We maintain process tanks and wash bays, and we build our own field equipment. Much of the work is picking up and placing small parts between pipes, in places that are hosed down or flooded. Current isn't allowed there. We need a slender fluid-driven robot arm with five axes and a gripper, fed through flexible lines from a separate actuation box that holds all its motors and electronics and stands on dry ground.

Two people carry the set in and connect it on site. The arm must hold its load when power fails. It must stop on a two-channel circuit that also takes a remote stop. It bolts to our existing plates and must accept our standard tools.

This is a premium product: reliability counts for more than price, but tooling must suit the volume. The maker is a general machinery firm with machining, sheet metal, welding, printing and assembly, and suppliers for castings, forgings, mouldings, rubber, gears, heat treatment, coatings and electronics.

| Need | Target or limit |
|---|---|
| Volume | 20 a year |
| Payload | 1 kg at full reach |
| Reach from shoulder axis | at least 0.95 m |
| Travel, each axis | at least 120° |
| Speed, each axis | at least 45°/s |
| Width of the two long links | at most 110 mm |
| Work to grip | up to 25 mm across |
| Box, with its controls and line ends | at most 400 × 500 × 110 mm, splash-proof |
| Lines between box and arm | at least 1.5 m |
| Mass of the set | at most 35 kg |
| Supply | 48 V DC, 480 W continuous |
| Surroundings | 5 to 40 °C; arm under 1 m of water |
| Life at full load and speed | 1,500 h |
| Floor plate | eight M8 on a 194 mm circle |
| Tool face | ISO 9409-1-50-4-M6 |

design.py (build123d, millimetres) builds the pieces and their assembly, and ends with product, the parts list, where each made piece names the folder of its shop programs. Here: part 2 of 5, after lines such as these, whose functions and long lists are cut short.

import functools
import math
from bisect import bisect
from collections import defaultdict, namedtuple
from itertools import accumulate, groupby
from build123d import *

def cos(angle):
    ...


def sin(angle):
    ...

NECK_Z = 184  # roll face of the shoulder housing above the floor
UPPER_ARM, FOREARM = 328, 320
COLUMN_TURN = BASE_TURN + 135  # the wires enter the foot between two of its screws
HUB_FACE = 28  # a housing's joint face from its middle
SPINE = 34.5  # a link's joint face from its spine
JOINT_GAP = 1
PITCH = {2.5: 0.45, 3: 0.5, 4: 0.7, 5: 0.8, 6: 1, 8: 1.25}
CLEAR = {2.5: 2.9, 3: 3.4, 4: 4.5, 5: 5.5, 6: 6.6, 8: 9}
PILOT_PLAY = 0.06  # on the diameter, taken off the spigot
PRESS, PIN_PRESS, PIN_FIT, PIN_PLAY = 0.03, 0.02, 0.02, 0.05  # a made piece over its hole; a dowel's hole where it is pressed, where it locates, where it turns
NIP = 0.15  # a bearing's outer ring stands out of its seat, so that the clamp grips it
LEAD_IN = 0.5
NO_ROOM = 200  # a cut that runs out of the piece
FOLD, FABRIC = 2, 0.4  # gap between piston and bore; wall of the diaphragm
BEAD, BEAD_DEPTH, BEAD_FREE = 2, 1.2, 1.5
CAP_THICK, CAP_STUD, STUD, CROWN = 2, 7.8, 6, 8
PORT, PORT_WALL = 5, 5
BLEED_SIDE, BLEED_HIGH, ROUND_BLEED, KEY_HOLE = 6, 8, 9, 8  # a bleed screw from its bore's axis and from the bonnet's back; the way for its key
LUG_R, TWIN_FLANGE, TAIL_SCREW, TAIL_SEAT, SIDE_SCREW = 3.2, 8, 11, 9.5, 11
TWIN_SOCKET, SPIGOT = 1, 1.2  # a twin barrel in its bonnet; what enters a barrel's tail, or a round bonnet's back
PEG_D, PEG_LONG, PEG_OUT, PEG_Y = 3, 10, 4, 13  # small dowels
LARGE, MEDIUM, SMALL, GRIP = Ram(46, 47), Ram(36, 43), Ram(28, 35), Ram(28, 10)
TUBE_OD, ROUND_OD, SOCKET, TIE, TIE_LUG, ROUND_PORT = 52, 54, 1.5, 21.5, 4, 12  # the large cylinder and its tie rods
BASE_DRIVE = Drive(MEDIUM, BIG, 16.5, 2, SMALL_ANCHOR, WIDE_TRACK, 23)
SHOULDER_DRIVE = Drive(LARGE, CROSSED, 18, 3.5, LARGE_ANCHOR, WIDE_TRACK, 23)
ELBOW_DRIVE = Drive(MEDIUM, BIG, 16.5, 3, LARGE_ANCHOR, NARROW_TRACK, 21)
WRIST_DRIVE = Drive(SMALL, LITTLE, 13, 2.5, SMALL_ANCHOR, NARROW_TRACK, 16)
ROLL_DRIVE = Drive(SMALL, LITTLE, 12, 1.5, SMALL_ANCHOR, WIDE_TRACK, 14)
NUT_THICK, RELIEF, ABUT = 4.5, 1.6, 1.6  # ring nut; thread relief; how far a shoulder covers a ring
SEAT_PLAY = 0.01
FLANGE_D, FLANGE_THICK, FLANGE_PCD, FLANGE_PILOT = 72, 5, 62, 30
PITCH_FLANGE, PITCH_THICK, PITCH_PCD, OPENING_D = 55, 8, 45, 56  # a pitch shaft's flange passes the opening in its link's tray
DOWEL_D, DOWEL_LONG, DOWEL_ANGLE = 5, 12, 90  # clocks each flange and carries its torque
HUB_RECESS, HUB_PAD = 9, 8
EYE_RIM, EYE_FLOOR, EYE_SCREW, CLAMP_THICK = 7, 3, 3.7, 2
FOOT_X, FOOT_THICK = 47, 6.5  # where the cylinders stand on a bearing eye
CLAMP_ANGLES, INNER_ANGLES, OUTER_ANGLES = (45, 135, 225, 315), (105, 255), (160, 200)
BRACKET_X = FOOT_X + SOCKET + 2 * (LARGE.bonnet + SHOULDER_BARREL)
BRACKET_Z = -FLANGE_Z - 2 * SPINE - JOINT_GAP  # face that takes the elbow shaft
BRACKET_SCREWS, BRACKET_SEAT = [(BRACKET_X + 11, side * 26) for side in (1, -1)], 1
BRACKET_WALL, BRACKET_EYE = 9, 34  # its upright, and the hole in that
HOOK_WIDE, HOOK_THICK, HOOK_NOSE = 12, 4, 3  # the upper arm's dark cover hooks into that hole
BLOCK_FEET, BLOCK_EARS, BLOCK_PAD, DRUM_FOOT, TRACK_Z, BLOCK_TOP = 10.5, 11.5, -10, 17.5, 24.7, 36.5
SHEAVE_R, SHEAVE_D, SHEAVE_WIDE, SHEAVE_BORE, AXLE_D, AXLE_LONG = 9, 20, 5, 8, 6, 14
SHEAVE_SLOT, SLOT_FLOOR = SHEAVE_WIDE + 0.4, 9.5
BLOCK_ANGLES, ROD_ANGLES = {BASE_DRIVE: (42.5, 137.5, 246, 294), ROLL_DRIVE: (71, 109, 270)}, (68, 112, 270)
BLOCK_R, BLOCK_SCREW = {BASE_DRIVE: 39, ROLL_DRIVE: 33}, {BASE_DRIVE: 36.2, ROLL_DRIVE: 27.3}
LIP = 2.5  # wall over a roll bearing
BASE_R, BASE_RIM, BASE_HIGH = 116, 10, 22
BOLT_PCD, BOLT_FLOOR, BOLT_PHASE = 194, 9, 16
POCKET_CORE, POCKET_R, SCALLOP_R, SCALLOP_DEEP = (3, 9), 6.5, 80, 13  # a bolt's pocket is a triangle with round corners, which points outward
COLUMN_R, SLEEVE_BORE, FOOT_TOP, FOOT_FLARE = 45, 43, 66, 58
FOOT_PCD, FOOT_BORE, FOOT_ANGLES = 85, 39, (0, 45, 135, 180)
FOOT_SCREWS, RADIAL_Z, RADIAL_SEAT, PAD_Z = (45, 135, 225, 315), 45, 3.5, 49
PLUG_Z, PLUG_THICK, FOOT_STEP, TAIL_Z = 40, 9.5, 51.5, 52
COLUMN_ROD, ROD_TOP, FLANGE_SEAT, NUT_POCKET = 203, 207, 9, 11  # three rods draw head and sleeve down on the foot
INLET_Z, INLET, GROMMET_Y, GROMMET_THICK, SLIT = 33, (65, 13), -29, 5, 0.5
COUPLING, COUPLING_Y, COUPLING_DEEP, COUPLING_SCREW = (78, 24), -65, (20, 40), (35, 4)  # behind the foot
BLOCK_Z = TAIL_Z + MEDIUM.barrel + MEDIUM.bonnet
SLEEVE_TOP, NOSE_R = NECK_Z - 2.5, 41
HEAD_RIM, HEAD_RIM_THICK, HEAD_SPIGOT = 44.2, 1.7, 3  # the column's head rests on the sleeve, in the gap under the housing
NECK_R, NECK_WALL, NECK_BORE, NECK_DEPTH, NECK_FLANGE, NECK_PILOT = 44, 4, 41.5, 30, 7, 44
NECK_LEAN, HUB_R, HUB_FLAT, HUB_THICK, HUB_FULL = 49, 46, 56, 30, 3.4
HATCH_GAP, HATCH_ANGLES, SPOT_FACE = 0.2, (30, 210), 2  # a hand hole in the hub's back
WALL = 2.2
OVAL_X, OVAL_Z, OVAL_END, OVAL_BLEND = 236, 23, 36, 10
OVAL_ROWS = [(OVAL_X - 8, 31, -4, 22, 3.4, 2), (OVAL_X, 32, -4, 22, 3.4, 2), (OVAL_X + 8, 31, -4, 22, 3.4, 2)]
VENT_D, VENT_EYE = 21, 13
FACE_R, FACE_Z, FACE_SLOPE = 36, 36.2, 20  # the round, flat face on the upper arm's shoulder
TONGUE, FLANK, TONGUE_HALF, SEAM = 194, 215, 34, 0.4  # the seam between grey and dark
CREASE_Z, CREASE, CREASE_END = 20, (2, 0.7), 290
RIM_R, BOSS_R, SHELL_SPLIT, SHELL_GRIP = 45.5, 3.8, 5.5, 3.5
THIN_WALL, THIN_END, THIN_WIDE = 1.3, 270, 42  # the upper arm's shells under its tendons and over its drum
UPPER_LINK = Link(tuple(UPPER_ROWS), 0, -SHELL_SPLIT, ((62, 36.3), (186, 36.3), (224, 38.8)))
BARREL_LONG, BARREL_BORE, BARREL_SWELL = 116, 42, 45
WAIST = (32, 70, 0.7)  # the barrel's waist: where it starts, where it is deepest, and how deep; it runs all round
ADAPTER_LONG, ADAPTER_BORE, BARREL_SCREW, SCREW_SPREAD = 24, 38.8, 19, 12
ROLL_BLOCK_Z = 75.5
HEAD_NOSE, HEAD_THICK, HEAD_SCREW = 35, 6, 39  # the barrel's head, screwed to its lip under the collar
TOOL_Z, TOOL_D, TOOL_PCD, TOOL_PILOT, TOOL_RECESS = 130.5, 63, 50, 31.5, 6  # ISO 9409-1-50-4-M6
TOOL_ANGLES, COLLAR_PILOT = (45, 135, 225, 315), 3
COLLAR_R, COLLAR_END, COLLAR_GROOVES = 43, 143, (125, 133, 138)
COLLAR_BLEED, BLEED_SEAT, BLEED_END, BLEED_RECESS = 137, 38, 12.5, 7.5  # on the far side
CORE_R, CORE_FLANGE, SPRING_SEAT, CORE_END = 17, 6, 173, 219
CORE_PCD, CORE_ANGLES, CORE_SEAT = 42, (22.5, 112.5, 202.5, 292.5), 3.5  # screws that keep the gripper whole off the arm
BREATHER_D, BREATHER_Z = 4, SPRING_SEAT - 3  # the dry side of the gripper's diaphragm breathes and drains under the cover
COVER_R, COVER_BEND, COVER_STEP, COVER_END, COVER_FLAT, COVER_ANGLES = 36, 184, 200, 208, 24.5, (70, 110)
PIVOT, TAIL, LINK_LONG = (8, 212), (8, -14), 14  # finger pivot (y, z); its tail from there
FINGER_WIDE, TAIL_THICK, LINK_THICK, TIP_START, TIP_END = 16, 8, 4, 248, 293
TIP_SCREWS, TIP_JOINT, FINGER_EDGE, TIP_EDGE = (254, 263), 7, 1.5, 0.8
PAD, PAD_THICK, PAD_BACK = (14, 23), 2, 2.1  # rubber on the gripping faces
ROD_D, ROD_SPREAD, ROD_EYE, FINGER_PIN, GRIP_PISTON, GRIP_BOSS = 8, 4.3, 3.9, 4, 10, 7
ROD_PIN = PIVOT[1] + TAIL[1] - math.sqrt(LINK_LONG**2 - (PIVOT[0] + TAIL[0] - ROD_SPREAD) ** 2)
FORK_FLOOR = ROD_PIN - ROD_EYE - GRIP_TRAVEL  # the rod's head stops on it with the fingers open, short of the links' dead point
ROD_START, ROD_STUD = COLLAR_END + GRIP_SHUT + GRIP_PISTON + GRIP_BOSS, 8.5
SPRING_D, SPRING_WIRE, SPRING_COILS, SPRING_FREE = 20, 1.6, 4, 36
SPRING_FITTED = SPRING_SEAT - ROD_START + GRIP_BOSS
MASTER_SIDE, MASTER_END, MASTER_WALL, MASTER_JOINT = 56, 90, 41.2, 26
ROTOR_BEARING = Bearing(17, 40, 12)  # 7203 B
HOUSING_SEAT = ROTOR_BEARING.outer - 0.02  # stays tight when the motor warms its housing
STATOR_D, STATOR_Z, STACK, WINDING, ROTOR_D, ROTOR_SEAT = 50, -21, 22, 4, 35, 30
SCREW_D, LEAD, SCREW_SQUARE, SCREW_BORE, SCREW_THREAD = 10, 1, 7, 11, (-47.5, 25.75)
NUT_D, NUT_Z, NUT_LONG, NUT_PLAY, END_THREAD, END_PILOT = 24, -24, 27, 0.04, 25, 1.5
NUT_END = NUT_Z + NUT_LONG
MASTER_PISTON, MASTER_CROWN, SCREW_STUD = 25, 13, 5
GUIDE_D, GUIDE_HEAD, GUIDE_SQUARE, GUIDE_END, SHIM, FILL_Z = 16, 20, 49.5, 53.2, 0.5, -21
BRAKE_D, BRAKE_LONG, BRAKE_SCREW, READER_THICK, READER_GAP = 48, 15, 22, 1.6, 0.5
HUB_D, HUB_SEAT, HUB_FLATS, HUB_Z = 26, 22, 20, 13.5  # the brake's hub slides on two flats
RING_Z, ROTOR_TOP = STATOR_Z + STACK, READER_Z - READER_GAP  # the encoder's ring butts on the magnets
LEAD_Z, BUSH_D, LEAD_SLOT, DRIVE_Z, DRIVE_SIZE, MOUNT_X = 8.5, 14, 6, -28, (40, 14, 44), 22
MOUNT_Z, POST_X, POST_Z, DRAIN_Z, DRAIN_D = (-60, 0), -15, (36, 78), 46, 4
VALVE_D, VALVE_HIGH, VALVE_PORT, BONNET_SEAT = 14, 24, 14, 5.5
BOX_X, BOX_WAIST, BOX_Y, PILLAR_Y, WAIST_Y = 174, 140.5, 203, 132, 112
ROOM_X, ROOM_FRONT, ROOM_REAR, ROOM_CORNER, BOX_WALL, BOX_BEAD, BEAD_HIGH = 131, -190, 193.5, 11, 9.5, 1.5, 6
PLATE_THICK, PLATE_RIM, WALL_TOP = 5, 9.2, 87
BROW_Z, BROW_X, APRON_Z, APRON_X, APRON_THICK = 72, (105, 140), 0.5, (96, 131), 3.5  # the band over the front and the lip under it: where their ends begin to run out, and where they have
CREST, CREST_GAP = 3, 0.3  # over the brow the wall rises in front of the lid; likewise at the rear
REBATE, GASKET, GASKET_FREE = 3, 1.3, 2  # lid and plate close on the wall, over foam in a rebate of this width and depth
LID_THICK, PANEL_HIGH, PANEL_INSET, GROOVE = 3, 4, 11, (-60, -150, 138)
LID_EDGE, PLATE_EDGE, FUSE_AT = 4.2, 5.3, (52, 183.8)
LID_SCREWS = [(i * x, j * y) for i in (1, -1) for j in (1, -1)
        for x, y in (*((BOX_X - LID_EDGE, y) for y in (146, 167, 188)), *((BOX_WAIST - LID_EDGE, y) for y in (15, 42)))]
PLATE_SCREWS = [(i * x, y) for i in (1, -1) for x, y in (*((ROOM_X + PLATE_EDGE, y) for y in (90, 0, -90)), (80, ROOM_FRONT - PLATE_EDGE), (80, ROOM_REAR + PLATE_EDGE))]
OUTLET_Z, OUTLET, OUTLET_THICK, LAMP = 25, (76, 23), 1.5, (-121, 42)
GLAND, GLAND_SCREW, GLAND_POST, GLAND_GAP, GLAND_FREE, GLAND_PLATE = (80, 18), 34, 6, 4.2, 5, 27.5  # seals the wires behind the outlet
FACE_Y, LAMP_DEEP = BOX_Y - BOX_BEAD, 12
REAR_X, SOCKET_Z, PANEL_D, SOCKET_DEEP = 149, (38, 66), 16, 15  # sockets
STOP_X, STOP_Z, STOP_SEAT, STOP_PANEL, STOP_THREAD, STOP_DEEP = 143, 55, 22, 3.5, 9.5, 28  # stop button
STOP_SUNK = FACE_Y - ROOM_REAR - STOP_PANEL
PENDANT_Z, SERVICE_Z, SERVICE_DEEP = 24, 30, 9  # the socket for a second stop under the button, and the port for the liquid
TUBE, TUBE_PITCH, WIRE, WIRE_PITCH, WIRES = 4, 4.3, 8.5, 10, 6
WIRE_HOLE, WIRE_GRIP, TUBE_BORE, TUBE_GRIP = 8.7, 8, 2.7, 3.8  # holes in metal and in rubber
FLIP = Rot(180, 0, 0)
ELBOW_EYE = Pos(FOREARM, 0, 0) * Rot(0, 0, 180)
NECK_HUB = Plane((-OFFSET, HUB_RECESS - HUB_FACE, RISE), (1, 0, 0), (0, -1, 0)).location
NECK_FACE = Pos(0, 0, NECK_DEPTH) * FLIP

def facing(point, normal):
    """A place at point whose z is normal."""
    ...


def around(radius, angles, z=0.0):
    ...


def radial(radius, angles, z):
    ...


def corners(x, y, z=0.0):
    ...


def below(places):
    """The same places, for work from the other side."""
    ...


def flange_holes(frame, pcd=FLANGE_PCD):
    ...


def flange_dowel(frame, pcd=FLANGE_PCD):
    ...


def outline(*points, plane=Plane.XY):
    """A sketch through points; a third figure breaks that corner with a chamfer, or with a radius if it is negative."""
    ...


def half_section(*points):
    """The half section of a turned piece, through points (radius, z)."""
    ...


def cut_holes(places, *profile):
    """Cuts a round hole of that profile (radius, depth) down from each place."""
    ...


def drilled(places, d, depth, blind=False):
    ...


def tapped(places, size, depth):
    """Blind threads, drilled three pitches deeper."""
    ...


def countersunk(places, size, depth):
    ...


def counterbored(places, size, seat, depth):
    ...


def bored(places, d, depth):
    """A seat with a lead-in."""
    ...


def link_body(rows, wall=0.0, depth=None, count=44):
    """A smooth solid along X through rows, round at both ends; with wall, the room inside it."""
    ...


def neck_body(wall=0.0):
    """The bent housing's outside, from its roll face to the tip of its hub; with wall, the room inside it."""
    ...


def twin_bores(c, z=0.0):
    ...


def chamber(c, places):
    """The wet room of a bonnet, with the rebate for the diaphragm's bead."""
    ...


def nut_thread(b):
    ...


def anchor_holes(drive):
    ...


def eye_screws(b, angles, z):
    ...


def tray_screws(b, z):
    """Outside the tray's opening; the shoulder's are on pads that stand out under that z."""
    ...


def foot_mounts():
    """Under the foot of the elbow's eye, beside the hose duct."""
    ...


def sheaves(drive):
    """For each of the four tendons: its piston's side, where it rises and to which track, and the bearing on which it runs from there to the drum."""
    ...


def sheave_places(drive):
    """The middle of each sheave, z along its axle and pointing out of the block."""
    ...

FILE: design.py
def block_screws(drive, z=None):
    """They clamp the bearing's outer ring. At that z, or else on the block's underside, which is lower at its pad."""
    return [place * Pos(0, 0, BLOCK_FEET * (place.position.Y > 0) if z is None else z) for place in around(BLOCK_SCREW[drive], BLOCK_ANGLES[drive])]


def column_rods(z):
    """They are screwed into the column's head, and pass the sheave block freely."""
    return around(BLOCK_SCREW[BASE_DRIVE], ROD_ANGLES, z)


def tendon_way(rise, run, start, end):
    """A slot as wide as a sheave's, between two distances along a tendon's run."""
    with BuildSketch() as sketch:
        middle = rise + run * ((start + end) / 2)
        with Locations((middle.X, middle.Y)):
            SlotCenterToCenter(end - start, SHEAVE_SLOT, rotation=math.degrees(math.atan2(run.Y, run.X)))
    return sketch.sketch


def make_sheave_block(drive):
    """Stands on a twin bonnet, turns the four tendons towards the drum and clamps the bearing's outer ring; the tendons are laid in from above."""
    c, b = drive.cylinder, drive.bearing
    with BuildPart() as block:
        with BuildSketch():
            Circle(BLOCK_R[drive])
        extrude(amount=BLOCK_TOP)
        with BuildSketch():
            with Locations((0, BLOCK_PAD)):
                Rectangle(NO_ROOM, NO_ROOM, align=(Align.CENTER, Align.MIN))
        extrude(amount=BLOCK_FEET, mode=Mode.SUBTRACT)
        with BuildSketch(Plane.XY.offset(BLOCK_EARS)):
            with Locations(*corners(*c.lug)):
                Circle(LUG_R + 0.1)
        extrude(amount=BLOCK_TOP, mode=Mode.SUBTRACT)
        with BuildSketch():
            for place in corners(*c.lug):
                inward = -place.position.normalized()
                with Locations(place.position + inward * 3):
                    SlotCenterToCenter(6, 2 * LUG_R, rotation=math.degrees(math.atan2(inward.Y, inward.X)))
        extrude(amount=BLOCK_EARS)
        bored([Pos(0, 0, BLOCK_TOP)], b.bore + 2 * ABUT + 3.5, NUT_THICK + 0.3)
        drilled([Pos(0, 0, BLOCK_TOP)], 2 * (drive.root + drive.anchor.free + drive.anchor.thick + 0.9), BLOCK_TOP - DRUM_FOOT + 0.5)
        with BuildSketch():  # way for the hoses
            Circle(drive.hollow / 2)
            with Locations((0, BLOCK_R[drive] / 2)):
                SlotCenterToCenter(BLOCK_R[drive], drive.hollow - 5, rotation=90)
        extrude(amount=BLOCK_TOP, mode=Mode.SUBTRACT)
        for _, rise, run in sheaves(drive):  # the floor under the highest sheave ties the pad to the rest
            span = math.sqrt(rise.X**2 + rise.Y**2 - drive.drum**2)
            for z, end in ((0, 1), (SLOT_FLOOR * (rise.Z > TRACK_Z), SHEAVE_R + SHEAVE_D / 2 - 0.5), (DRUM_FOOT - 0.5, span)):
                extrude(Pos(0, 0, z) * tendon_way(rise, run, -SHEAVE_R, end), BLOCK_TOP, mode=Mode.SUBTRACT)
        drilled([p * Pos(0, 0, 26) for p in sheave_places(drive)], AXLE_D - PIN_PRESS, 26 + AXLE_LONG / 2 + 0.5, blind=True)
        drilled(corners(*c.lug, BLOCK_EARS), CLEAR[3], BLOCK_EARS)
        drilled(block_screws(drive, BLOCK_TOP), CLEAR[3], BLOCK_TOP)
        if drive is BASE_DRIVE:
            drilled(column_rods(BLOCK_TOP), CLEAR[4], BLOCK_TOP)
    return block.part


def make_sheave():
    bore, rim, root, side = SHEAVE_BORE / 2, SHEAVE_D / 2, SHEAVE_R - 1.05, SHEAVE_WIDE / 2
    with BuildPart() as sheave:
        revolve(half_section((bore, -side), (rim, -side), (rim, -1.6), (root, -1.1), (root, 1.1), (rim, 1.6), (rim, side), (bore, side)), Axis.Z)
    return sheave.part


def roll_shaft_corners(drive):
    """From the drum's end up to the collar over the bearing."""
    b, root = drive.bearing, drive.root
    seat, thread, over = (b.bore - SEAT_PLAY) / 2, nut_thread(b) / 2, BLOCK_TOP + b.width
    return [(seat - 5, BLOCK_TOP), (drive.hollow / 2, BLOCK_TOP), (drive.hollow / 2, DRUM_FOOT, 1),
            (root, DRUM_FOOT, 0.3), (root, BLOCK_TOP - NUT_THICK), (thread, BLOCK_TOP - NUT_THICK, 0.7), (thread, BLOCK_TOP),
            (thread - 0.7, BLOCK_TOP), (thread - 0.7, BLOCK_TOP + RELIEF), (seat, BLOCK_TOP + RELIEF),
            (seat, over), (seat + 1.4, over), (seat + 1.4, over + 1.5), (seat, over + 1.5), (seat, over + LIP + JOINT_GAP)]


def make_base_shaft():
    *_, (_, under) = points = roll_shaft_corners(BASE_DRIVE)
    face, pilot = NECK_Z + NECK_DEPTH - BLOCK_Z, (NECK_PILOT - PILOT_PLAY) / 2
    with BuildPart() as shaft:
        revolve(half_section(*points, (FLANGE_D / 2, under, 0.3), (FLANGE_D / 2, face, 0.3),
                (pilot, face), (pilot, face + 2, 0.3), (points[0][0], face + 2, LEAD_IN)), Axis.Z)
        flange = Pos(0, 0, under) * Rot(0, 0, -COLUMN_TURN) * FLIP
        countersunk(flange_holes(flange), 4, face - under)
        drilled(flange_dowel(flange), DOWEL_D + PIN_FIT, face - under)
        anchor_holes(BASE_DRIVE)
    return shaft.part


def make_tool_shaft():
    """Its face is a tool flange to ISO 9409-1-50-4-M6."""
    *_, (_, under) = points = roll_shaft_corners(ROLL_DRIVE)
    face = TOOL_Z - ROLL_BLOCK_Z
    with BuildPart() as shaft:
        revolve(half_section(*points, (TOOL_D / 2, under, 0.3), (TOOL_D / 2, face, 0.3),
                (TOOL_PILOT / 2, face, LEAD_IN), (TOOL_PILOT / 2, face - TOOL_RECESS), (points[0][0], face - TOOL_RECESS)), Axis.Z)
        drilled(around(TOOL_PCD / 2, TOOL_ANGLES + (0,), face), 6, face - under)
        anchor_holes(ROLL_DRIVE)
    return shaft.part


# ---------------------------------------------------------------- base and column


def coupling_screws(z):
    return [Pos(side * COUPLING_SCREW[0], COUPLING_Y - COUPLING_SCREW[1], z) for side in (1, -1)]


def make_base_flange():
    pockets = [BOLT_PHASE + 45 * k for k in range(8)]
    between = [a + 22.5 for a in pockets]
    with BuildPart() as flange:
        revolve(half_section((0, 0), (BASE_R, 0, 0.5), (BASE_R, BASE_RIM, -2), (BASE_R - 7, 16, -6),
                (82, 19), (80, BASE_HIGH - 1), (FOOT_FLARE + 7, BASE_HIGH - 1), (FOOT_FLARE + 6, BASE_HIGH),
                (FOOT_BORE - PILOT_PLAY / 2, BASE_HIGH), (FOOT_BORE - PILOT_PLAY / 2, BASE_HIGH + 2, LEAD_IN), (0, BASE_HIGH + 2)), Axis.Z)
        with BuildSketch(Plane.XY.offset(BOLT_FLOOR)):
            back, half = POCKET_CORE
            with PolarLocations(BOLT_PCD / 2, 8, BOLT_PHASE):
                Polygon((-back, -half), (1.5 * back, 0), (-back, half), align=None)
            offset(amount=POCKET_R)
        extrude(amount=BASE_HIGH, mode=Mode.SUBTRACT)
        with BuildSketch(Plane.XY.offset(BASE_RIM + 1)):
            with Locations(*around(BASE_R + SCALLOP_R - SCALLOP_DEEP, between)):
                Circle(SCALLOP_R)
        extrude(amount=BASE_HIGH, mode=Mode.SUBTRACT)
        drilled(around(BOLT_PCD / 2, pockets, BOLT_FLOOR), CLEAR[8], BOLT_FLOOR)
        drilled(around(BOLT_PCD / 2 - 5, between, BASE_HIGH), 6, BASE_HIGH)
        counterbored(below(around(FOOT_PCD / 2, FOOT_ANGLES)), 4, FLANGE_SEAT, BASE_HIGH)
        cut_holes(below(column_rods(0)), (NUT_POCKET / 2, 0), (NUT_POCKET / 2, FLANGE_SEAT), (CLEAR[4] / 2, FLANGE_SEAT), (CLEAR[4] / 2, NO_ROOM))
        tapped(coupling_screws(INLET_Z - COUPLING[1] / 2), 4, 8)
    return flange.part


def make_column_foot():
    spigot = SLEEVE_BORE - PILOT_PLAY / 2
    with BuildPart() as foot:
        revolve(half_section((FOOT_BORE, BASE_HIGH, LEAD_IN), (FOOT_FLARE, BASE_HIGH), (FOOT_FLARE, BASE_HIGH + 3.5, 0.8),
                (COLUMN_R + 1, BASE_HIGH + 4.5, -9), (COLUMN_R, FOOT_TOP), (spigot, FOOT_TOP),
                (spigot, FOOT_TOP + 4, 0.3), (spigot - 1.45, FOOT_TOP + 4), (spigot - 1.45, FOOT_STEP), (FOOT_BORE, FOOT_STEP, LEAD_IN)), Axis.Z)
        with BuildSketch(*radial(COLUMN_R - 2.2, FOOT_SCREWS, PAD_Z)):
            RectangleRounded(22, 28, 10)
        extrude(amount=5, mode=Mode.SUBTRACT)
        cut_holes(radial(COLUMN_R, FOOT_SCREWS, RADIAL_Z), (5.5, 0), (5.5, RADIAL_SEAT), (CLEAR[5] / 2, RADIAL_SEAT), (CLEAR[5] / 2, COLUMN_R - FOOT_BORE + 1))
        with BuildSketch(Plane.XZ):  # way in for the hoses
            with Locations((0, INLET_Z)):
                SlotOverall(*INLET)
        extrude(amount=NO_ROOM, mode=Mode.SUBTRACT)
        tapped(below(around(FOOT_PCD / 2, FOOT_ANGLES, BASE_HIGH)), 4, 8)
        drilled(radial(FOOT_FLARE + 1, [90], BASE_HIGH + 2 + DRAIN_D / 2), DRAIN_D, FOOT_FLARE + 2 - FOOT_BORE)  # drains the column, level with its floor
    return foot.part


def make_wire_grommet():
    """Grips the hoses of the six wires where they enter the foot; each pair is pushed in through its slit"""
    with BuildPart() as grommet:
        with BuildSketch():
            SlotOverall(INLET[0] + 0.6, INLET[1] + 0.6)
            with Locations(*wire_holes()):
                SlotCenterToCenter(TUBE_PITCH, TUBE_GRIP, rotation=90, mode=Mode.SUBTRACT)
                Rectangle(SLIT, INLET[1], align=(Align.CENTER, Align.MIN), mode=Mode.SUBTRACT)
        extrude(amount=GROMMET_THICK)
    return grommet.part


def make_column_plug():
    """Its spigots enter the base drive's bores and pass its torque to the foot's radial screws; the notches clear hoses and rods"""
    with BuildPart() as plug:
        with BuildSketch():
            Circle(FOOT_BORE - PILOT_PLAY / 2)
            with Locations((0, FOOT_BORE)):
                RectangleRounded(36, 42, 6, mode=Mode.SUBTRACT)
            with Locations((0, -FOOT_BORE)):
                SlotOverall(13, 7, rotation=90, mode=Mode.SUBTRACT)
        extrude(amount=PLUG_THICK)
        with BuildSketch(Plane.XY.offset(PLUG_THICK)):
            with Locations(*twin_bores(MEDIUM)):
                Circle((MEDIUM.bore - 0.1) / 2)
            Circle(FOOT_BORE - 1, mode=Mode.INTERSECT)
        extrude(amount=TAIL_Z + SPIGOT - PLUG_Z - PLUG_THICK)
        tapped(radial(FOOT_BORE, FOOT_SCREWS, RADIAL_Z - PLUG_Z), 5, 11)
    return plug.part


def key_holes(c, way, z):
    """In a roll unit's sleeve, over its bleed screws; z: the back of its bonnet. They also flood it, and drain it down to their level; a hole in the column's foot drains the rest there"""
    return [facing((side * (c.side + BLEED_SIDE), way * COLUMN_R, z - BLEED_HIGH), (0, way, 0)) for side in (1, -1)]


def make_column_sleeve():
    """A plain tube, which is slid over the base drive when its tendons and hoses are in place."""
    with BuildPart() as sleeve:
        revolve(half_section((SLEEVE_BORE, FOOT_TOP, 0.3), (COLUMN_R, FOOT_TOP, 0.3), (COLUMN_R, SLEEVE_TOP, 0.5), (SLEEVE_BORE, SLEEVE_TOP, 0.3)), Axis.Z)
        drilled(key_holes(MEDIUM, -1, BLOCK_Z), KEY_HOLE, COLUMN_R / 2)
    return sleeve.part


def bearing_seat(drive, seat, mouth):
    """Inside a roll unit's head: over the bearing's outer ring, whose seat starts at that z, and down round the sheave block to mouth."""
    b, block = drive.bearing, BLOCK_R[drive] + 0.05
    top = seat - NIP + b.width
    return [(b.outer / 2 - ABUT, top + LIP), (b.outer / 2 - ABUT, top), (b.outer / 2, top), (b.outer / 2, seat, LEAD_IN), (block, seat), (block, mouth, LEAD_IN)]


def make_column_head():
    """Reaches into the shoulder housing and holds the base bearing"""
    seat, mouth, spigot, rim = BLOCK_Z + BLOCK_TOP + NIP, SLEEVE_TOP - HEAD_SPIGOT, SLEEVE_BORE - PILOT_PLAY / 2, SLEEVE_TOP + HEAD_RIM_THICK
    (_, top), *_ = inside = bearing_seat(BASE_DRIVE, seat, mouth)
    with BuildPart() as head:
        revolve(half_section(*inside, (spigot, mouth, LEAD_IN), (spigot, SLEEVE_TOP), (HEAD_RIM, SLEEVE_TOP), (HEAD_RIM, rim), (NOSE_R, rim), (NOSE_R, top, LEAD_IN)), Axis.Z)
        drilled(block_screws(BASE_DRIVE, top), 3, top - seat)
        drilled(column_rods(top), 4, top - seat)
    return head.part


def neck_room():
    """The cored room of the bent housing, behind its flange and the pad in its hub."""
    with BuildPart() as room:
        add(neck_body(NECK_WALL))
        split(bisect_by=Plane.XY.offset(NECK_DEPTH + NECK_FLANGE))
        floor, flat = NECK_DEPTH + NECK_FLANGE, HUB_RECESS - NECK_WALL
        revolve(half_section((NECK_R - 8, floor - 1), (NECK_R, floor - 1), (NECK_R, floor + 7)), Axis.Z, mode=Mode.SUBTRACT)
        revolve(NECK_HUB * half_section((0, -HUB_PAD - SPOT_FACE), (OPENING_D / 2 + NECK_WALL, -HUB_PAD - SPOT_FACE), (OPENING_D / 2 + NECK_WALL + 0.5, flat),
                (HUB_FLAT + 2, flat), (HUB_FLAT + 17, flat + 15), (0, flat + 15)), NECK_HUB.z_axis, mode=Mode.SUBTRACT)
    return room.part


def make_bent_housing():
    """Shoulder and wrist: a roll face at one end, a pitch hub at the other; the flange's screws and the hoses' unions are reached through the hub's back."""
    with BuildPart() as housing:
        add(neck_body())
        with BuildSketch(NECK_HUB * Pos(0, 0, HUB_RECESS - HUB_FACE)):
            Circle(HUB_R - 1)
        extrude(amount=HUB_FACE, taper=1.5)
        with BuildSketch(NECK_HUB * Pos(0, 0, HUB_RECESS)):
            Circle(HUB_FLAT)
        extrude(amount=HUB_THICK, mode=Mode.SUBTRACT)
        add(neck_room(), mode=Mode.SUBTRACT)
        bored([FLIP], 2 * NECK_BORE, NECK_DEPTH)
        drilled([NECK_HUB * Pos(0, 0, HUB_RECESS)], OPENING_D, HUB_RECESS)
        drilled([NECK_HUB * Pos(0, 0, -HUB_PAD)], OPENING_D, 2 * HUB_THICK)
        for face, pilot, thick, pcd, hole in ((NECK_FACE, NECK_PILOT, NECK_FLANGE, FLANGE_PCD, 4), (NECK_HUB, FLANGE_PILOT, HUB_PAD, PITCH_PCD, CLEAR[5])):
            bored([face], pilot, thick + 1)
            drilled(flange_holes(face, pcd), hole, thick + 1)
            drilled(flange_dowel(face, pcd), DOWEL_D - PIN_PRESS, thick + 1)
        drilled(hatch_mounts(), 3, HUB_PAD)
    return housing.part


def hatch_mounts():
    """On the back of the hub's pad, z towards the hatch."""
    return below([NECK_HUB * place for place in around(PITCH_PCD / 2, HATCH_ANGLES, -HUB_PAD)])


def make_hub_hatch():
    """Closes a housing's hand hole, flush; it stands on two pillars"""
    with BuildPart() as pillars:
        with BuildSketch(*hatch_mounts()):
            Circle(BOSS_R + 0.4)
        extrude(amount=2 * HUB_THICK)
    with BuildPart() as hatch:
        with BuildSketch(NECK_HUB * Pos(0, 0, -HUB_PAD)):
            Circle(OPENING_D / 2 - HATCH_GAP)
        extrude(amount=-2 * HUB_THICK)
        add(neck_body(), mode=Mode.INTERSECT)
        add(neck_body(WALL).cut(pillars.part), mode=Mode.SUBTRACT)
        mount_holes(hatch_mounts(), 2 * HUB_THICK)
    return hatch.part


# ---------------------------------------------------------------- link shells


def dark_end(shift):
    """The part of a link beyond its seam, as seen along the joints' axes."""
    with BuildSketch(Plane.XY.offset(-NO_ROOM / 2)) as sketch:
        with BuildLine():
            ThreePointArc((FLANK - 4 + shift, -TONGUE_HALF), (TONGUE + shift, 0), (FLANK - 4 + shift, TONGUE_HALF))
            Polyline((FLANK - 4 + shift, TONGUE_HALF), (FLANK + shift, 42), (FLANK + shift, 70), (2 * NO_ROOM, 70),
                    (2 * NO_ROOM, -70), (FLANK + shift, -70), (FLANK + shift, -42), (FLANK - 4 + shift, -TONGUE_HALF))
        make_face()
    return sketch.sketch


def shell_ties(link, dark):
    """Screws between the two halves, put in from the far side."""
    return [Pos(x, side * y, link.split) * (FLIP if link.split < 0 else Pos()) for x, y in link.ties if (x > TONGUE) == dark for side in (1, -1)]


def shell_mounts(link, dark, outer):
    """Where a half shell stands on the spine, z towards its wall."""
    frame, drive = (ELBOW_EYE, ELBOW_DRIVE) if dark else (Pos(), SHOULDER_DRIVE if link is UPPER_LINK else WRIST_DRIVE)
    if link is UPPER_LINK and (dark or outer):
        return [] if outer else below([Pos(*p, BRACKET_Z) for p in BRACKET_SCREWS])
    places = eye_screws(drive.bearing, OUTER_ANGLES, drive.over + CLAMP_THICK) if outer else below(tray_screws(drive.bearing, drive.under - EYE_FLOOR))
    more = [Pos(FOOT_X + SIDE_SCREW, 0, MEDIUM.half)] if outer else foot_mounts()
    return [frame * place for place in places + more * dark]


def mount_holes(mounts, high):
    """For the M3 screws that are sunk in a shell's bosses."""
    cut_holes([place * Pos(0, 0, SHELL_GRIP) for place in mounts], (2.9, -high), (2.9, 0), (CLEAR[3] / 2, 0), (CLEAR[3] / 2, SHELL_GRIP))


def hub_face(z):
    """What the flat face takes off a hub."""
    flare = 30
    rim = (FACE_R + flare * cos(FACE_SLOPE), z + flare * sin(FACE_SLOPE))
    return revolve(outline((0, z), (FACE_R, z), rim, (0, z + flare), plane=Plane.YZ), Axis.Z, mode=Mode.PRIVATE)


def cover_hook():
    """Holds the upper arm's dark cover down at the elbow, where the forearm leaves no way for a screwdriver"""
    back, crown = Plane.YZ.offset(BRACKET_X - SOCKET + BRACKET_WALL + SEAM), BRACKET_EYE / 2
    with BuildPart() as hook:
        with BuildSketch(back) as post:
            with Locations((0, crown - HOOK_THICK)):
                Rectangle(HOOK_WIDE, NO_ROOM / 4, align=(Align.CENTER, Align.MIN))
        extrude(amount=HOOK_THICK)
        with BuildSketch(back):
            Circle(crown)
            add(post.sketch_local, mode=Mode.INTERSECT)
        extrude(amount=-HOOK_NOSE - SEAM, taper=5)
    return hook.part

def make_link_shell(link, dark, outer):
    """One of a link's four shells: grey or dark end, outer side or joint side."""
    hub, length = link.rows[-1 if dark else 0][0], link.rows[-1][0]
    on_bracket, faced = link is UPPER_LINK and dark, link is UPPER_LINK and outer and not dark
    ties, mounts = shell_ties(link, dark), shell_mounts(link, dark, outer)
    with BuildPart() as bosses:
        with BuildSketch(*[place * Pos(0, 0, -NO_ROOM / 4) for place in ties] or [Pos(0, 0, NO_ROOM)]):
            Circle(BOSS_R - 0.6)
        extrude(amount=NO_ROOM / 2)
        with BuildSketch(*mounts or [Pos(0, 0, NO_ROOM)]):
            Circle(BOSS_R)
        extrude(amount=NO_ROOM / 3)
        if faced:
            add(hub_face(FACE_Z - WALL))
        if on_bracket and outer:
            add(cover_hook())
    with BuildPart() as half:
        with BuildSketch(Plane.XY.offset(link.split)):
            Rectangle(5 * NO_ROOM, NO_ROOM)
        extrude(amount=NO_ROOM / 2 if outer else -NO_ROOM / 2)
    with BuildPart() as shell:
        add(link_body(link.rows))
        if outer and dark:
            add(link_body(tuple(OVAL_ROWS), depth=OVAL_END, count=20).moved(Pos(length - UPPER_ARM, 0, OVAL_Z)))
            fillet(shell.edges(Select.NEW), OVAL_BLEND)
        with BuildSketch(Plane.XY.offset(-SPINE)):
            with Locations((hub, 0)):
                Circle(RIM_R)
        extrude(amount=SPINE / 2)
        add(link_body(link.rows, WALL).cut(bosses.part), mode=Mode.SUBTRACT)
        if faced:
            add(hub_face(FACE_Z), mode=Mode.SUBTRACT)
            drilled([Pos(0, 0, FACE_Z - THIN_WALL)], THIN_WIDE, WALL)
        if link is UPPER_LINK and not outer:
            with BuildSketch(mode=Mode.PRIVATE) as lane:
                SlotCenterPoint((THIN_END / 2, 0), (THIN_END, 0), THIN_WIDE)
            add(extrude(lane.sketch, -SPINE, mode=Mode.PRIVATE) & link_body(link.rows, THIN_WALL), mode=Mode.SUBTRACT)
        if dark:
            with BuildSketch(Plane.XZ, mode=Mode.PRIVATE) as crease:
                with Locations((CREASE_END, CREASE_Z if outer else -CREASE_Z)):
                    Rectangle(NO_ROOM, CREASE[0], align=(Align.MAX, Align.CENTER))
            add(extrude(crease.sketch, NO_ROOM / 2, both=True, mode=Mode.PRIVATE).cut(link_body(link.rows, CREASE[1])), mode=Mode.SUBTRACT)
        extrude(dark_end(link.shift if dark else link.shift - SEAM), NO_ROOM, mode=Mode.INTERSECT if dark else Mode.SUBTRACT)
        add(half.part, mode=Mode.INTERSECT)
        if not outer:
            drilled([Pos(hub, 0, -SPINE) * FLIP], OPENING_D, PITCH_THICK)
        elif dark:  # the port that vents and floods the link
            top = Pos(OVAL_X + length - UPPER_ARM, 0, OVAL_Z + OVAL_ROWS[1][3])
            cut_holes([top], (VENT_D / 2 + 1, -1), (VENT_D / 2 - 1, 1.5), (VENT_EYE / 2 + 1, 1.5), (VENT_EYE / 2, 4), (2, 4), (2, 14))
        if ties and outer == (link.split > 0):
            cut_holes([p * Pos(0, 0, SHELL_GRIP) for p in ties], (2.3, -SPINE), (2.3, 0), (1.25, 0), (1.25, SHELL_GRIP))
        elif ties:
            drilled(ties, 1.7, 8)
        if mounts and on_bracket:
            drilled(below(mounts), 2.2, 6.5)
        elif mounts:
            mount_holes(mounts, SPINE)
    return shell.part


# ---------------------------------------------------------------- wrist and gripper


def barrel_screws(radius):
    return radial(radius, [a + k * SCREW_SPREAD for a in range(0, 360, 60) for k in (-1, 0, 1)], BARREL_SCREW)


def make_wrist_adapter():
    """Bolted into the wrist housing; the barrel sits on its spigot"""
    pilot, spigot = NECK_BORE - PILOT_PLAY / 2, BARREL_BORE - PILOT_PLAY / 2
    with BuildPart() as adapter:
        revolve(half_section((NECK_PILOT / 2 + 3, -NECK_DEPTH, LEAD_IN), (pilot, -NECK_DEPTH, 1),
                (pilot, 0.5), (spigot, 0.5), (spigot, ADAPTER_LONG, LEAD_IN), (ADAPTER_BORE, ADAPTER_LONG, LEAD_IN),
                (ADAPTER_BORE, 4 - NECK_DEPTH), (NECK_PILOT / 2 + 3, 4 - NECK_DEPTH, LEAD_IN)), Axis.Z)
        drilled(flange_holes(Pos(0, 0, 4 - NECK_DEPTH)), CLEAR[4], 4)
        drilled(flange_dowel(Pos(0, 0, 4 - NECK_DEPTH)), DOWEL_D + PIN_FIT, 4)
        drilled(barrel_screws(BARREL_BORE), 3, 4)
    return adapter.part


def head_screws(z):
    return around(HEAD_SCREW, range(0, 360, 60), z)


def make_wrist_barrel():
    """It is slid over the roll drive when its tendons and hoses are in place."""
    nose, lip = HEAD_NOSE + 0.05, BARREL_LONG - LIP
    with BuildPart() as barrel:
        revolve(half_section((BARREL_BORE, 0.6, 0.3), (NECK_R, 0.6, 0.4), (NECK_R, WAIST[0], -200), (NECK_R - WAIST[2], WAIST[1], -200), (BARREL_SWELL, BARREL_LONG, -1.5),
                (nose, BARREL_LONG), (nose, lip, 0.3), (BARREL_BORE, lip)), Axis.Z)
        countersunk(barrel_screws(NECK_R), 3, 3)
        countersunk(head_screws(BARREL_LONG), 3, LIP)
        drilled(key_holes(SMALL, 1, ROLL_BLOCK_Z), KEY_HOLE, COLUMN_R / 2)
    return barrel.part


def make_barrel_head():
    """Holds the roll bearing behind the barrel's lip"""
    seat, lip, rim = ROLL_BLOCK_Z + BLOCK_TOP + NIP, BARREL_LONG - LIP, BARREL_BORE - PILOT_PLAY / 2
    (_, top), *_ = inside = bearing_seat(ROLL_DRIVE, seat, lip - HEAD_THICK)
    with BuildPart() as head:
        revolve(half_section(*inside, (rim, lip - HEAD_THICK, 0.3), (rim, lip, LEAD_IN), (HEAD_NOSE, lip), (HEAD_NOSE, top, LEAD_IN)), Axis.Z)
        drilled(block_screws(ROLL_DRIVE, top), 3, top - seat)
        drilled(head_screws(lip), 3, HEAD_THICK)
    return head.part


def core_screws(z):
    return around(CORE_PCD / 2, CORE_ANGLES, z)


def make_collar():
    """The ringed collar turns with the tool; it is the bonnet of the gripper's cylinder."""
    start = BARREL_LONG + JOINT_GAP
    rings = [p for z in COLLAR_GROOVES for p in ((COLLAR_R, z - 0.75), (COLLAR_R - 1.2, z - 0.75), (COLLAR_R - 1.2, z + 0.75), (COLLAR_R, z + 0.75))]
    with BuildPart() as collar:
        revolve(half_section((0, TOOL_Z - COLLAR_PILOT), ((TOOL_PILOT - PILOT_PLAY) / 2, TOOL_Z - COLLAR_PILOT, 0.3), ((TOOL_PILOT - PILOT_PLAY) / 2, TOOL_Z),
                (COLLAR_R - 3, TOOL_Z), (COLLAR_R - 3, start, 0.3), (COLLAR_R, start, -1.5), *rings, (COLLAR_R, COLLAR_END, -2), (0, COLLAR_END)), Axis.Z)
        cut_holes([Pos(0, 0, COLLAR_END)], (GRIP.bore / 2 + BEAD, 0), (GRIP.bore / 2 + BEAD, BEAD_DEPTH), (GRIP.bore / 2, BEAD_DEPTH),
                (GRIP.bore / 2, COLLAR_END - TOOL_Z - PORT_WALL), (PORT / 2, COLLAR_END - TOOL_Z - PORT_WALL), (PORT / 2, NO_ROOM))
        drilled(around(TOOL_PCD / 2, TOOL_ANGLES, COLLAR_END), CLEAR[6], COLLAR_END - TOOL_Z)
        counterbored(below(core_screws(TOOL_Z)), 3, CORE_SEAT, COLLAR_END - TOOL_Z)
        for x, d in ((TOOL_PCD / 2, 6), (-TOOL_PCD / 2, PEG_D)):
            drilled([Pos(x, 0, COLLAR_END)], d - PIN_PRESS, COLLAR_END - TOOL_Z)
        seat, core = COLLAR_R - BLEED_SEAT, (PORT - PITCH[PORT]) / 2
        cut_holes(radial(COLLAR_R, [90], COLLAR_BLEED), (BLEED_RECESS / 2, 0), (BLEED_RECESS / 2, seat), (PORT / 2, seat),
                (PORT / 2, seat + 6), (core, seat + 6), (core, COLLAR_R - BLEED_END))
    return collar.part


def make_gripper_core():
    """Cylinder and finger fork in one; only its nose is seen."""
    top = COLLAR_END + CORE_FLANGE
    with BuildPart() as core:
        revolve(half_section((GRIP.bore / 2, COLLAR_END, LEAD_IN), (COVER_R - 2.6, COLLAR_END, 0.3),
                (COVER_R - 2.6, top, LEAD_IN), (CORE_R, top), (CORE_R, COVER_END), (CORE_R - 5, CORE_END, -2), (ROD_D / 2, CORE_END),
                (ROD_D / 2, SPRING_SEAT, LEAD_IN), (GRIP.bore / 2, SPRING_SEAT)), Axis.Z)
        with BuildSketch(Plane.XY.offset(FORK_FLOOR)):
            Rectangle(FINGER_WIDE + 0.2, NO_ROOM)
        extrude(amount=NO_ROOM, mode=Mode.SUBTRACT)
        drilled(around(TOOL_PCD / 2, TOOL_ANGLES, top), CLEAR[6], CORE_FLANGE)
        drilled(core_screws(top), 3, CORE_FLANGE)
        drilled(radial(CORE_R, [90], BREATHER_Z), BREATHER_D, 2 * CORE_R)
        for x, d in ((TOOL_PCD / 2, 6), (-TOOL_PCD / 2, PEG_D)):
            drilled([Pos(x, 0, top)], d + PIN_FIT, CORE_FLANGE)
        drilled([facing((CORE_R, side * PIVOT[0], PIVOT[1]), (1, 0, 0)) for side in (1, -1)], FINGER_PIN - PIN_PRESS, 2 * CORE_R)
        tapped(radial(COVER_R - 2.6, COVER_ANGLES, COLLAR_END + CORE_FLANGE / 2), 3, 5)
    return core.part


def cover_flats(wall=0.0):
    with BuildSketch(Plane.XY.offset(COVER_BEND + 7 - wall)) as sketch:
        Rectangle(NO_ROOM / 2, NO_ROOM)
        Rectangle(NO_ROOM, 2 * (COVER_FLAT - wall), mode=Mode.SUBTRACT)
    return sketch.sketch


def make_gripper_cover():
    """Flat at the root of each finger."""
    with BuildPart() as room:
        revolve(half_section((0, COLLAR_END), (COVER_R - WALL, COLLAR_END), (COVER_R - WALL, COLLAR_END + 8), (COVER_R - 1 - WALL, COVER_BEND - 1),
                (25, COVER_BEND + 7), (25, COVER_STEP - WALL), (CORE_R + 0.3, COVER_STEP - WALL), (CORE_R + 0.3, COVER_END), (0, COVER_END)), Axis.Z)
        extrude(cover_flats(WALL), NO_ROOM, mode=Mode.SUBTRACT)
    with BuildPart() as cover:
        revolve(half_section((0, COLLAR_END + 0.2), (COVER_R, COLLAR_END + 0.2), (COVER_R - 1, COVER_BEND, -4),
                (27.5, COVER_BEND + 8, -3), (27.5, COVER_STEP, -2), (22.5, COVER_STEP, -2), (CORE_R + 1.5, COVER_END), (0, COVER_END)), Axis.Z)
        extrude(cover_flats(), NO_ROOM, mode=Mode.SUBTRACT)
        add(room.part, mode=Mode.SUBTRACT)
        with BuildSketch(Plane.XY.offset(COVER_STEP - WALL - 1)):
            RectangleRounded(FINGER_WIDE + 1.5, 2 * (COVER_FLAT - WALL), 2)
        extrude(amount=NO_ROOM, mode=Mode.SUBTRACT)
        drilled(radial(COVER_R, COVER_ANGLES, COLLAR_END + CORE_FLANGE / 2), CLEAR[3], 3)
    return cover.part


def make_gripper_piston():
    with BuildPart() as piston:
        revolve(half_section((STUD / 2, 0), (GRIP.bore / 2 - FOLD, 0, -1), (GRIP.bore / 2 - FOLD, GRIP_PISTON, 0.3),
                (STUD, GRIP_PISTON), (STUD, GRIP_PISTON + GRIP_BOSS, 0.3), (STUD / 2, GRIP_PISTON + GRIP_BOSS)), Axis.Z)
    return piston.part


def make_gripper_rod():
    """Screwed into the piston; its flat head has a pin for each finger's pair of links"""
    tip, r, head = ROD_START - ROD_STUD, ROD_D / 2 - 0.02, ROD_SPREAD + ROD_EYE
    with BuildPart() as rod:
        revolve(half_section((0, tip), (STUD / 2, tip, 0.7), (STUD / 2, ROD_START - 1.5), (STUD / 2 - 0.7, ROD_START - 1.5), (STUD / 2 - 0.7, ROD_START),
                (r, ROD_START, 0.3), (r, ROD_PIN - ROD_EYE), (head, ROD_PIN - ROD_EYE, 1.5), (head, ROD_PIN + ROD_EYE, 1.5), (0, ROD_PIN + ROD_EYE)), Axis.Z)
        with BuildSketch(Plane.XY.offset(ROD_PIN - ROD_EYE)):
            Rectangle(3 * head, 3 * head)
            Rectangle(TAIL_THICK, 3 * head, mode=Mode.SUBTRACT)
        extrude(amount=NO_ROOM, mode=Mode.SUBTRACT)
        drilled([facing((ROD_D, side * ROD_SPREAD, ROD_PIN), (1, 0, 0)) for side in (1, -1)], FINGER_PIN - PIN_PRESS, 2 * ROD_D)
    return rod.part


def make_gripper_spring():
    """Opens the fingers when the pressure falls"""
    with BuildPart() as spring:
        with BuildSketch():
            Circle(SPRING_D / 2)
            Circle(SPRING_D / 2 - SPRING_WIRE, mode=Mode.SUBTRACT)
        extrude(amount=SPRING_FITTED)
    return spring.part


def make_finger_link():
    """Two of these, one each side of its tail, push a finger; the fork keeps them on their pins"""
    with BuildPart() as link:
        with BuildSketch():
            SlotCenterPoint((LINK_LONG / 2, 0), (LINK_LONG, 0), 7)
        extrude(amount=LINK_THICK)
        drilled([Pos(x, 0, LINK_THICK) for x in (0, LINK_LONG)], FINGER_PIN + PIN_PLAY, LINK_THICK)
    return link.part


def make_finger():
    """Drawn in the plane of its swing: x out from the tool's axis, y along it."""
    (x, y), tail = PIVOT, (PIVOT[0] + TAIL[0], PIVOT[1] + TAIL[1])
    with BuildPart() as finger:
        with BuildSketch():
            add(outline((x - 5, y - 6, -4.5), (x + 8, y - 6, -5), (x + 10, y + 8, -12), (x + 8, TIP_START - 0.2), (TIP_JOINT, TIP_START - 0.2, -2.1),
                    (TIP_JOINT, TIP_SCREWS[1] + 5, -2.1), (1.5, TIP_SCREWS[1] + 5), (1.5, y + 22, -10), (x - 5, y + 8, -10)))
        extrude(amount=FINGER_WIDE / 2, both=True)
        chamfer(finger.faces().filter_by(Plane.XY).edges(), FINGER_EDGE)
        with BuildSketch():
            SlotCenterPoint(((x + tail[0]) / 2, (y + tail[1]) / 2), tail, 2 * FINGER_PIN)
        extrude(amount=TAIL_THICK / 2, both=True)
        drilled([Pos(x, y, FINGER_WIDE)], FINGER_PIN + PIN_PLAY, 2 * FINGER_WIDE)
        drilled([Pos(*tail, FINGER_WIDE)], FINGER_PIN - PIN_PRESS, 2 * FINGER_WIDE)
        countersunk([facing((1.5, s, 0), (-1, 0, 0)) for s in TIP_SCREWS], 3, TIP_JOINT)
    return finger.part


def make_fingertip():
    end = TIP_SCREWS[1] + 5.2
    with BuildPart() as tip:
        extrude(outline((TIP_JOINT, TIP_START, -2.1), (21, TIP_START, -3), (22, TIP_START + 8, -4), (16, TIP_START + 20, -12),
                (10, TIP_END, -1), (PAD_BACK, TIP_END), (PAD_BACK, end), (TIP_JOINT, end, -2.1)), FINGER_WIDE / 2, both=True)
        chamfer(tip.faces().filter_by(Plane.XY).edges(), TIP_EDGE)
        tapped([facing((TIP_JOINT, s, 0), (-1, 0, 0)) for s in TIP_SCREWS], 3, 6)
    return tip.part


def make_finger_pad():
    """The fingers open as a V, so they hold by its friction"""
    with BuildPart() as pad:
        with BuildSketch():
            RectangleRounded(*PAD, 1.5)
        extrude(amount=PAD_THICK)
    return pad.part


# ---------------------------------------------------------------- master units


def master_square(z):
    with BuildSketch(Plane.XY.offset(z)) as sketch:
        RectangleRounded(MASTER_SIDE, MASTER_SIDE, 3)
    return sketch.sketch


def master_barrel(way):
    """The spigot, cylinder bore, drain and bearing seat at one end of a master."""
    mouth, seat = Pos(0, 0, way * MASTER_END) * (FLIP if way < 0 else Pos()), Pos(0, 0, way * MASTER_JOINT) * (FLIP if way > 0 else Pos())
    revolve(mouth * half_section((0, -SOCKET), ((TUBE_OD - PILOT_PLAY) / 2, -SOCKET), ((TUBE_OD - PILOT_PLAY) / 2, 0, 0.3), (0, 0)), Axis.Z)
    bored([mouth], LARGE.bore, MASTER_END - MASTER_WALL)
    deep = ROTOR_BEARING.width + SHIM * (way > 0)
    bored([seat], ROTOR_BEARING.outer if way > 0 else HOUSING_SEAT, deep)
    drilled([seat], ROTOR_BEARING.outer - 2 * ABUT, deep + 0.5)
    drilled(master_top([(0, way * DRAIN_Z)], -1), DRAIN_D, (MASTER_SIDE - LARGE.bore) / 2 + 1)


def master_top(places, side=1):
    return [Plane((x, side * MASTER_SIDE / 2, z), (1, 0, 0), (0, side, 0)).location for x, z in places]


def make_motor_housing():
    with BuildPart() as housing:
        extrude(master_square(SOCKET - MASTER_END), MASTER_END - SOCKET + MASTER_JOINT)
        bored([Pos(0, 0, MASTER_JOINT)], STATOR_D + 0.05, MASTER_JOINT - STATOR_Z)
        drilled([Pos(0, 0, STATOR_Z)], STATOR_D - 2, MASTER_JOINT + STATOR_Z)
        master_barrel(-1)
        drilled([Pos()], SCREW_D + 2, NO_ROOM)
        tapped(corners(TIE, TIE, MASTER_JOINT), 4, 14)
        tapped(below(corners(TIE, TIE, SOCKET - MASTER_END)), 4, 14)
        drilled(master_top([(0, LEAD_Z)]), BUSH_D, 5)
        with BuildSketch(*master_top([(0, MASTER_JOINT)])):  # the leads of motor, encoder and brake slide along it as these go in
            Rectangle(LEAD_SLOT, 2 * (MASTER_JOINT - LEAD_Z))
        extrude(amount=-5, mode=Mode.SUBTRACT)
        tapped(master_top([(side * MOUNT_X, DRIVE_Z) for side in (1, -1)]), 3, 6)
        tapped(master_top(zip((MOUNT_X, -MOUNT_X), MOUNT_Z), -1), 4, 8)
    return housing.part


def make_end_barrel():
    """Carries the brake and the screw's guide; a shim in its bearing seat takes up the rotor's end play."""
    with BuildPart() as barrel:
        extrude(master_square(MASTER_JOINT), MASTER_END - SOCKET - MASTER_JOINT)
        revolve(half_section((BRAKE_D / 2 + 0.05, MASTER_JOINT), (STATOR_D / 2, MASTER_JOINT),
                (STATOR_D / 2, MASTER_JOINT - 1.5, 0.3), (BRAKE_D / 2 + 0.05, MASTER_JOINT - 1.5)), Axis.Z)
        master_barrel(1)
        drilled([Pos(0, 0, MASTER_WALL)], GUIDE_D, MASTER_WALL)
        drilled(corners(TIE, TIE, MASTER_END), CLEAR[4], MASTER_END)
        tapped(below(around(BRAKE_SCREW, (0, 180), MASTER_JOINT)), 2.5, 9.5)
        tapped(master_top([(POST_X, z) for z in POST_Z]), 3, 6.5)
    return barrel.part


def make_screw_guide():
    """The screw's square slides in it, and so can't turn."""
    start, spigot = MASTER_JOINT + ROTOR_BEARING.width + SHIM + 0.5, GUIDE_D / 2 + 0.02
    with BuildPart() as guide:
        revolve(half_section((0, GUIDE_SQUARE), (SCREW_BORE / 2, GUIDE_SQUARE), (SCREW_BORE / 2, start), (spigot, start, LEAD_IN), (spigot, MASTER_WALL),
                (GUIDE_HEAD / 2, MASTER_WALL), (GUIDE_HEAD / 2, GUIDE_END, 0.3), (0, GUIDE_END)), Axis.Z)
        with BuildSketch():
            Rectangle(SCREW_SQUARE + 0.1, SCREW_SQUARE + 0.1)
        extrude(amount=NO_ROOM, mode=Mode.SUBTRACT)
    return guide.part


def fill_port():
    return master_top([(0, FILL_Z)])


def make_master_bonnet():
    """Its back takes the line and the pressure sensor, its top the valve that charges and relieves the circuit."""
    with BuildPart() as bonnet:
        extrude(master_square(SOCKET), -LARGE.bonnet - SOCKET)
        drilled([Pos(0, 0, SOCKET)], TUBE_OD, SOCKET)
        chamber(LARGE, [Pos()])
        drilled(below(around(ROUND_PORT, (0, 180), -LARGE.bonnet)), PORT, PORT_WALL)
        drilled(fill_port(), PORT, PORT_WALL + 1)
        counterbored(below(corners(TIE, TIE, -LARGE.bonnet)), 4, BONNET_SEAT, NO_ROOM)
    return bonnet.part


def make_rotor_shaft():
    """Carries the magnets, and holds the screw's nut inside them."""
    journal, end, seat = (ROTOR_BEARING.bore - SEAT_PLAY) / 2, MASTER_JOINT + ROTOR_BEARING.width, (ROTOR_SEAT - 0.04) / 2
    bore, thread = (NUT_D + NUT_PLAY) / 2, NUT_END + END_PILOT - 0.5
    with BuildPart() as shaft:
        revolve(half_section((SCREW_BORE / 2, -end), (journal, -end, LEAD_IN), (journal, -MASTER_JOINT), (journal + 4, -MASTER_JOINT),
                (seat + 1.5, 1 - MASTER_JOINT), (seat + 1.5, STATOR_Z), (seat, STATOR_Z), (seat, ROTOR_TOP, LEAD_IN),
                (END_THREAD / 2, ROTOR_TOP), (END_THREAD / 2, thread), (bore, thread), (bore, NUT_Z), (SCREW_BORE / 2, NUT_Z)), Axis.Z)
    return shaft.part


def hub_flats(z, play=0.0):
    with BuildSketch(Plane.XY.offset(z)) as sketch:
        Rectangle(2 * HUB_D, 2 * HUB_D)
        Rectangle(HUB_FLATS + play, 2 * HUB_D, mode=Mode.SUBTRACT)
    return sketch.sketch


def make_rotor_end():
    """Screwed into the rotor shaft, where it clamps the nut; its flats take the spanner, and then the brake's hub."""
    journal, end, thread = (ROTOR_BEARING.bore - SEAT_PLAY) / 2, MASTER_JOINT + ROTOR_BEARING.width, NUT_END + END_PILOT
    with BuildPart() as plug:
        revolve(half_section((SCREW_BORE / 2, NUT_END), (NUT_D / 2, NUT_END), (NUT_D / 2, thread), (END_THREAD / 2, thread), (END_THREAD / 2, ROTOR_TOP, 0.7),
                (HUB_SEAT / 2, ROTOR_TOP), (HUB_SEAT / 2, MASTER_JOINT, 0.3), (journal, MASTER_JOINT), (journal, end, LEAD_IN), (SCREW_BORE / 2, end)), Axis.Z)
        extrude(hub_flats(HUB_Z), NO_ROOM, mode=Mode.SUBTRACT)
    return plug.part


def make_master_piston():
    skirt = LARGE.bore / 2 - FOLD
    with BuildPart() as piston:
        revolve(half_section((STUD / 2, 0), (skirt, 0, -1), (skirt, MASTER_PISTON, 0.4),
                (skirt - 2, MASTER_PISTON, 0.4), (skirt - 2, MASTER_CROWN), (STUD / 2, MASTER_CROWN)), Axis.Z)
    return piston.part


# ---------------------------------------------------------------- actuation box


def box_outline(inset=0.0, z=0.0, ends=None):
    """The box from above: four corner pillars and recessed sides; ends: another inset for front and rear."""
    y, slant = BOX_Y - (inset if ends is None else ends), inset * 0.57
    quarter = [(BOX_WAIST - inset, WAIST_Y + slant, -22 - inset), (BOX_X - inset, PILLAR_Y + slant, -max(14 - inset, 6)), (BOX_X - inset, y, -max(10 - inset, 7))]
    half = [*[(x, -y, r) for x, y, r in quarter[::-1]], *quarter]
    return outline(*half, *[(-x, -y, r) for x, y, r in half], plane=Plane.XY.offset(z))


def box_room(grow=0.0, z=0.0):
    with BuildSketch(Plane.XY.offset(z)) as sketch:
        with Locations((0, (ROOM_FRONT + ROOM_REAR) / 2)):
            RectangleRounded(2 * (ROOM_X + grow), ROOM_REAR - ROOM_FRONT + 2 * grow, ROOM_CORNER + grow)
    return sketch.sketch


def box_mouth(grow=0.0, z=0.0):
    """The opening under the lid, which takes in the pillars."""
    x, slant, corner = BOX_X - BOX_WALL + grow, 5 - grow * 0.57, -ROOM_CORNER - grow
    quarter = lambda end: [(ROOM_X + grow, WAIST_Y + slant, grow - 30.5), (x, PILLAR_Y + slant, corner), (x, end + grow, corner)]
    half = [*[(x, -y, r) for x, y, r in quarter(-ROOM_FRONT)[::-1]], *quarter(ROOM_REAR)]
    return outline(*half, *[(-x, y, r) for x, y, r in half[::-1]], plane=Plane.XY.offset(z))


def wire_offsets():
    return [(k - (WIRES - 1) / 2) * WIRE_PITCH for k in range(WIRES)]


def box_front(x, z, proud=0.0):
    return Plane((x, -FACE_Y - proud, z), (1, 0, 0), (0, -1, 0)).location


def box_rear(x, z):
    return Plane((x, FACE_Y, z), (-1, 0, 0), (0, 1, 0)).location


def rear_ports():
    return {"Supply socket": box_rear(-REAR_X, SOCKET_Z[0]), "Data socket": box_rear(-REAR_X, SOCKET_Z[1]),
            "Stop socket": box_rear(STOP_X, PENDANT_Z), "Service port": box_rear(MASTER_END - FILL_Z, SERVICE_Z)}


def gland_screws(z=0.0):
    return [Pos(side * GLAND_SCREW, 0, z) for side in (1, -1)]


def wire_holes(z=0.0):
    return [Pos(x, 0, z) for x in wire_offsets()]


def make_box_wall():
    low = PLATE_THICK
    with BuildPart() as wall:
        extrude(box_outline(BOX_BEAD, low), WALL_TOP - low)
        extrude(box_outline(0, low), BEAD_HIGH)
        extrude(box_outline(0, WALL_TOP), -BEAD_HIGH)
        (full, gone), (flat, toe) = BROW_X, APRON_X
        extrude(outline((-gone, -FACE_Y), (-full, -BOX_Y), (full, -BOX_Y), (gone, -FACE_Y), plane=Plane.XY.offset(BROW_Z)), WALL_TOP - BROW_Z, dir=(0, 0, 1))
        extrude(outline((-toe, low), (-flat, APRON_Z), (flat, APRON_Z), (toe, low), plane=Plane.XZ.offset(BOX_Y)), APRON_THICK, dir=(0, 1, 0))
        for way in (1, -1):
            crest = outline((-gone, WALL_TOP), (gone, WALL_TOP), (full, WALL_TOP + CREST), (-full, WALL_TOP + CREST), plane=Plane.XZ.offset(way * BOX_Y))
            extrude(crest, APRON_THICK, dir=(0, way, 0))
        extrude(box_room(), WALL_TOP, mode=Mode.SUBTRACT)
        extrude(box_mouth(0, low + BEAD_HIGH), WALL_TOP, mode=Mode.SUBTRACT)
        extrude(box_room(REBATE, low), GASKET, mode=Mode.SUBTRACT)
        extrude(box_mouth(REBATE, WALL_TOP), -GASKET, mode=Mode.SUBTRACT)
        tapped([Pos(*p, WALL_TOP) for p in LID_SCREWS] + below([Pos(*p, low) for p in PLATE_SCREWS]), 3, 7)
        for holes, d in ((wire_holes(), WIRE_HOLE), (gland_screws(), CLEAR[3])):
            drilled([box_front(0, OUTLET_Z) * hole for hole in holes], d, LAMP_DEEP)
        drilled([box_front(*LAMP)], PORT, LAMP_DEEP)
        drilled(rear_ports().values(), PANEL_D, BOX_WALL)
        cut_holes([box_rear(STOP_X, STOP_Z)], (STOP_SEAT / 2, 0), (STOP_SEAT / 2, STOP_SUNK), (PANEL_D / 2 + 0.1, STOP_SUNK), (PANEL_D / 2 + 0.1, BOX_WALL))
    return wall.part


def make_box_lid():
    (x, front, rear), gone, back = GROOVE, BROW_X[1] + 2, APRON_THICK + CREST_GAP
    with BuildPart() as lid:
        with BuildSketch():
            add(box_outline())
            with PolarLocations(0, 2):
                add(outline((-gone - 8 * back, -BOX_Y - back), (gone + 8 * back, -BOX_Y - back), (gone, back - BOX_Y, -10), (-gone, back - BOX_Y, -10)), mode=Mode.SUBTRACT)
        extrude(amount=LID_THICK)
        extrude(box_outline(PANEL_INSET, LID_THICK, back + CREST_GAP), PANEL_HIGH, taper=45)
        with BuildSketch(Plane.XY.offset(LID_THICK + PANEL_HIGH)):
            SlotCenterPoint((x, (front + rear) / 2), (x, rear), 7)
        extrude(amount=-2.5, mode=Mode.SUBTRACT)
        with BuildSketch():  # room over the fuse
            with Locations(FUSE_AT):
                SlotOverall(30, 14)
        extrude(amount=2, mode=Mode.SUBTRACT)
        countersunk([Pos(*p, LID_THICK) for p in LID_SCREWS], 3, LID_THICK)
    return lid.part
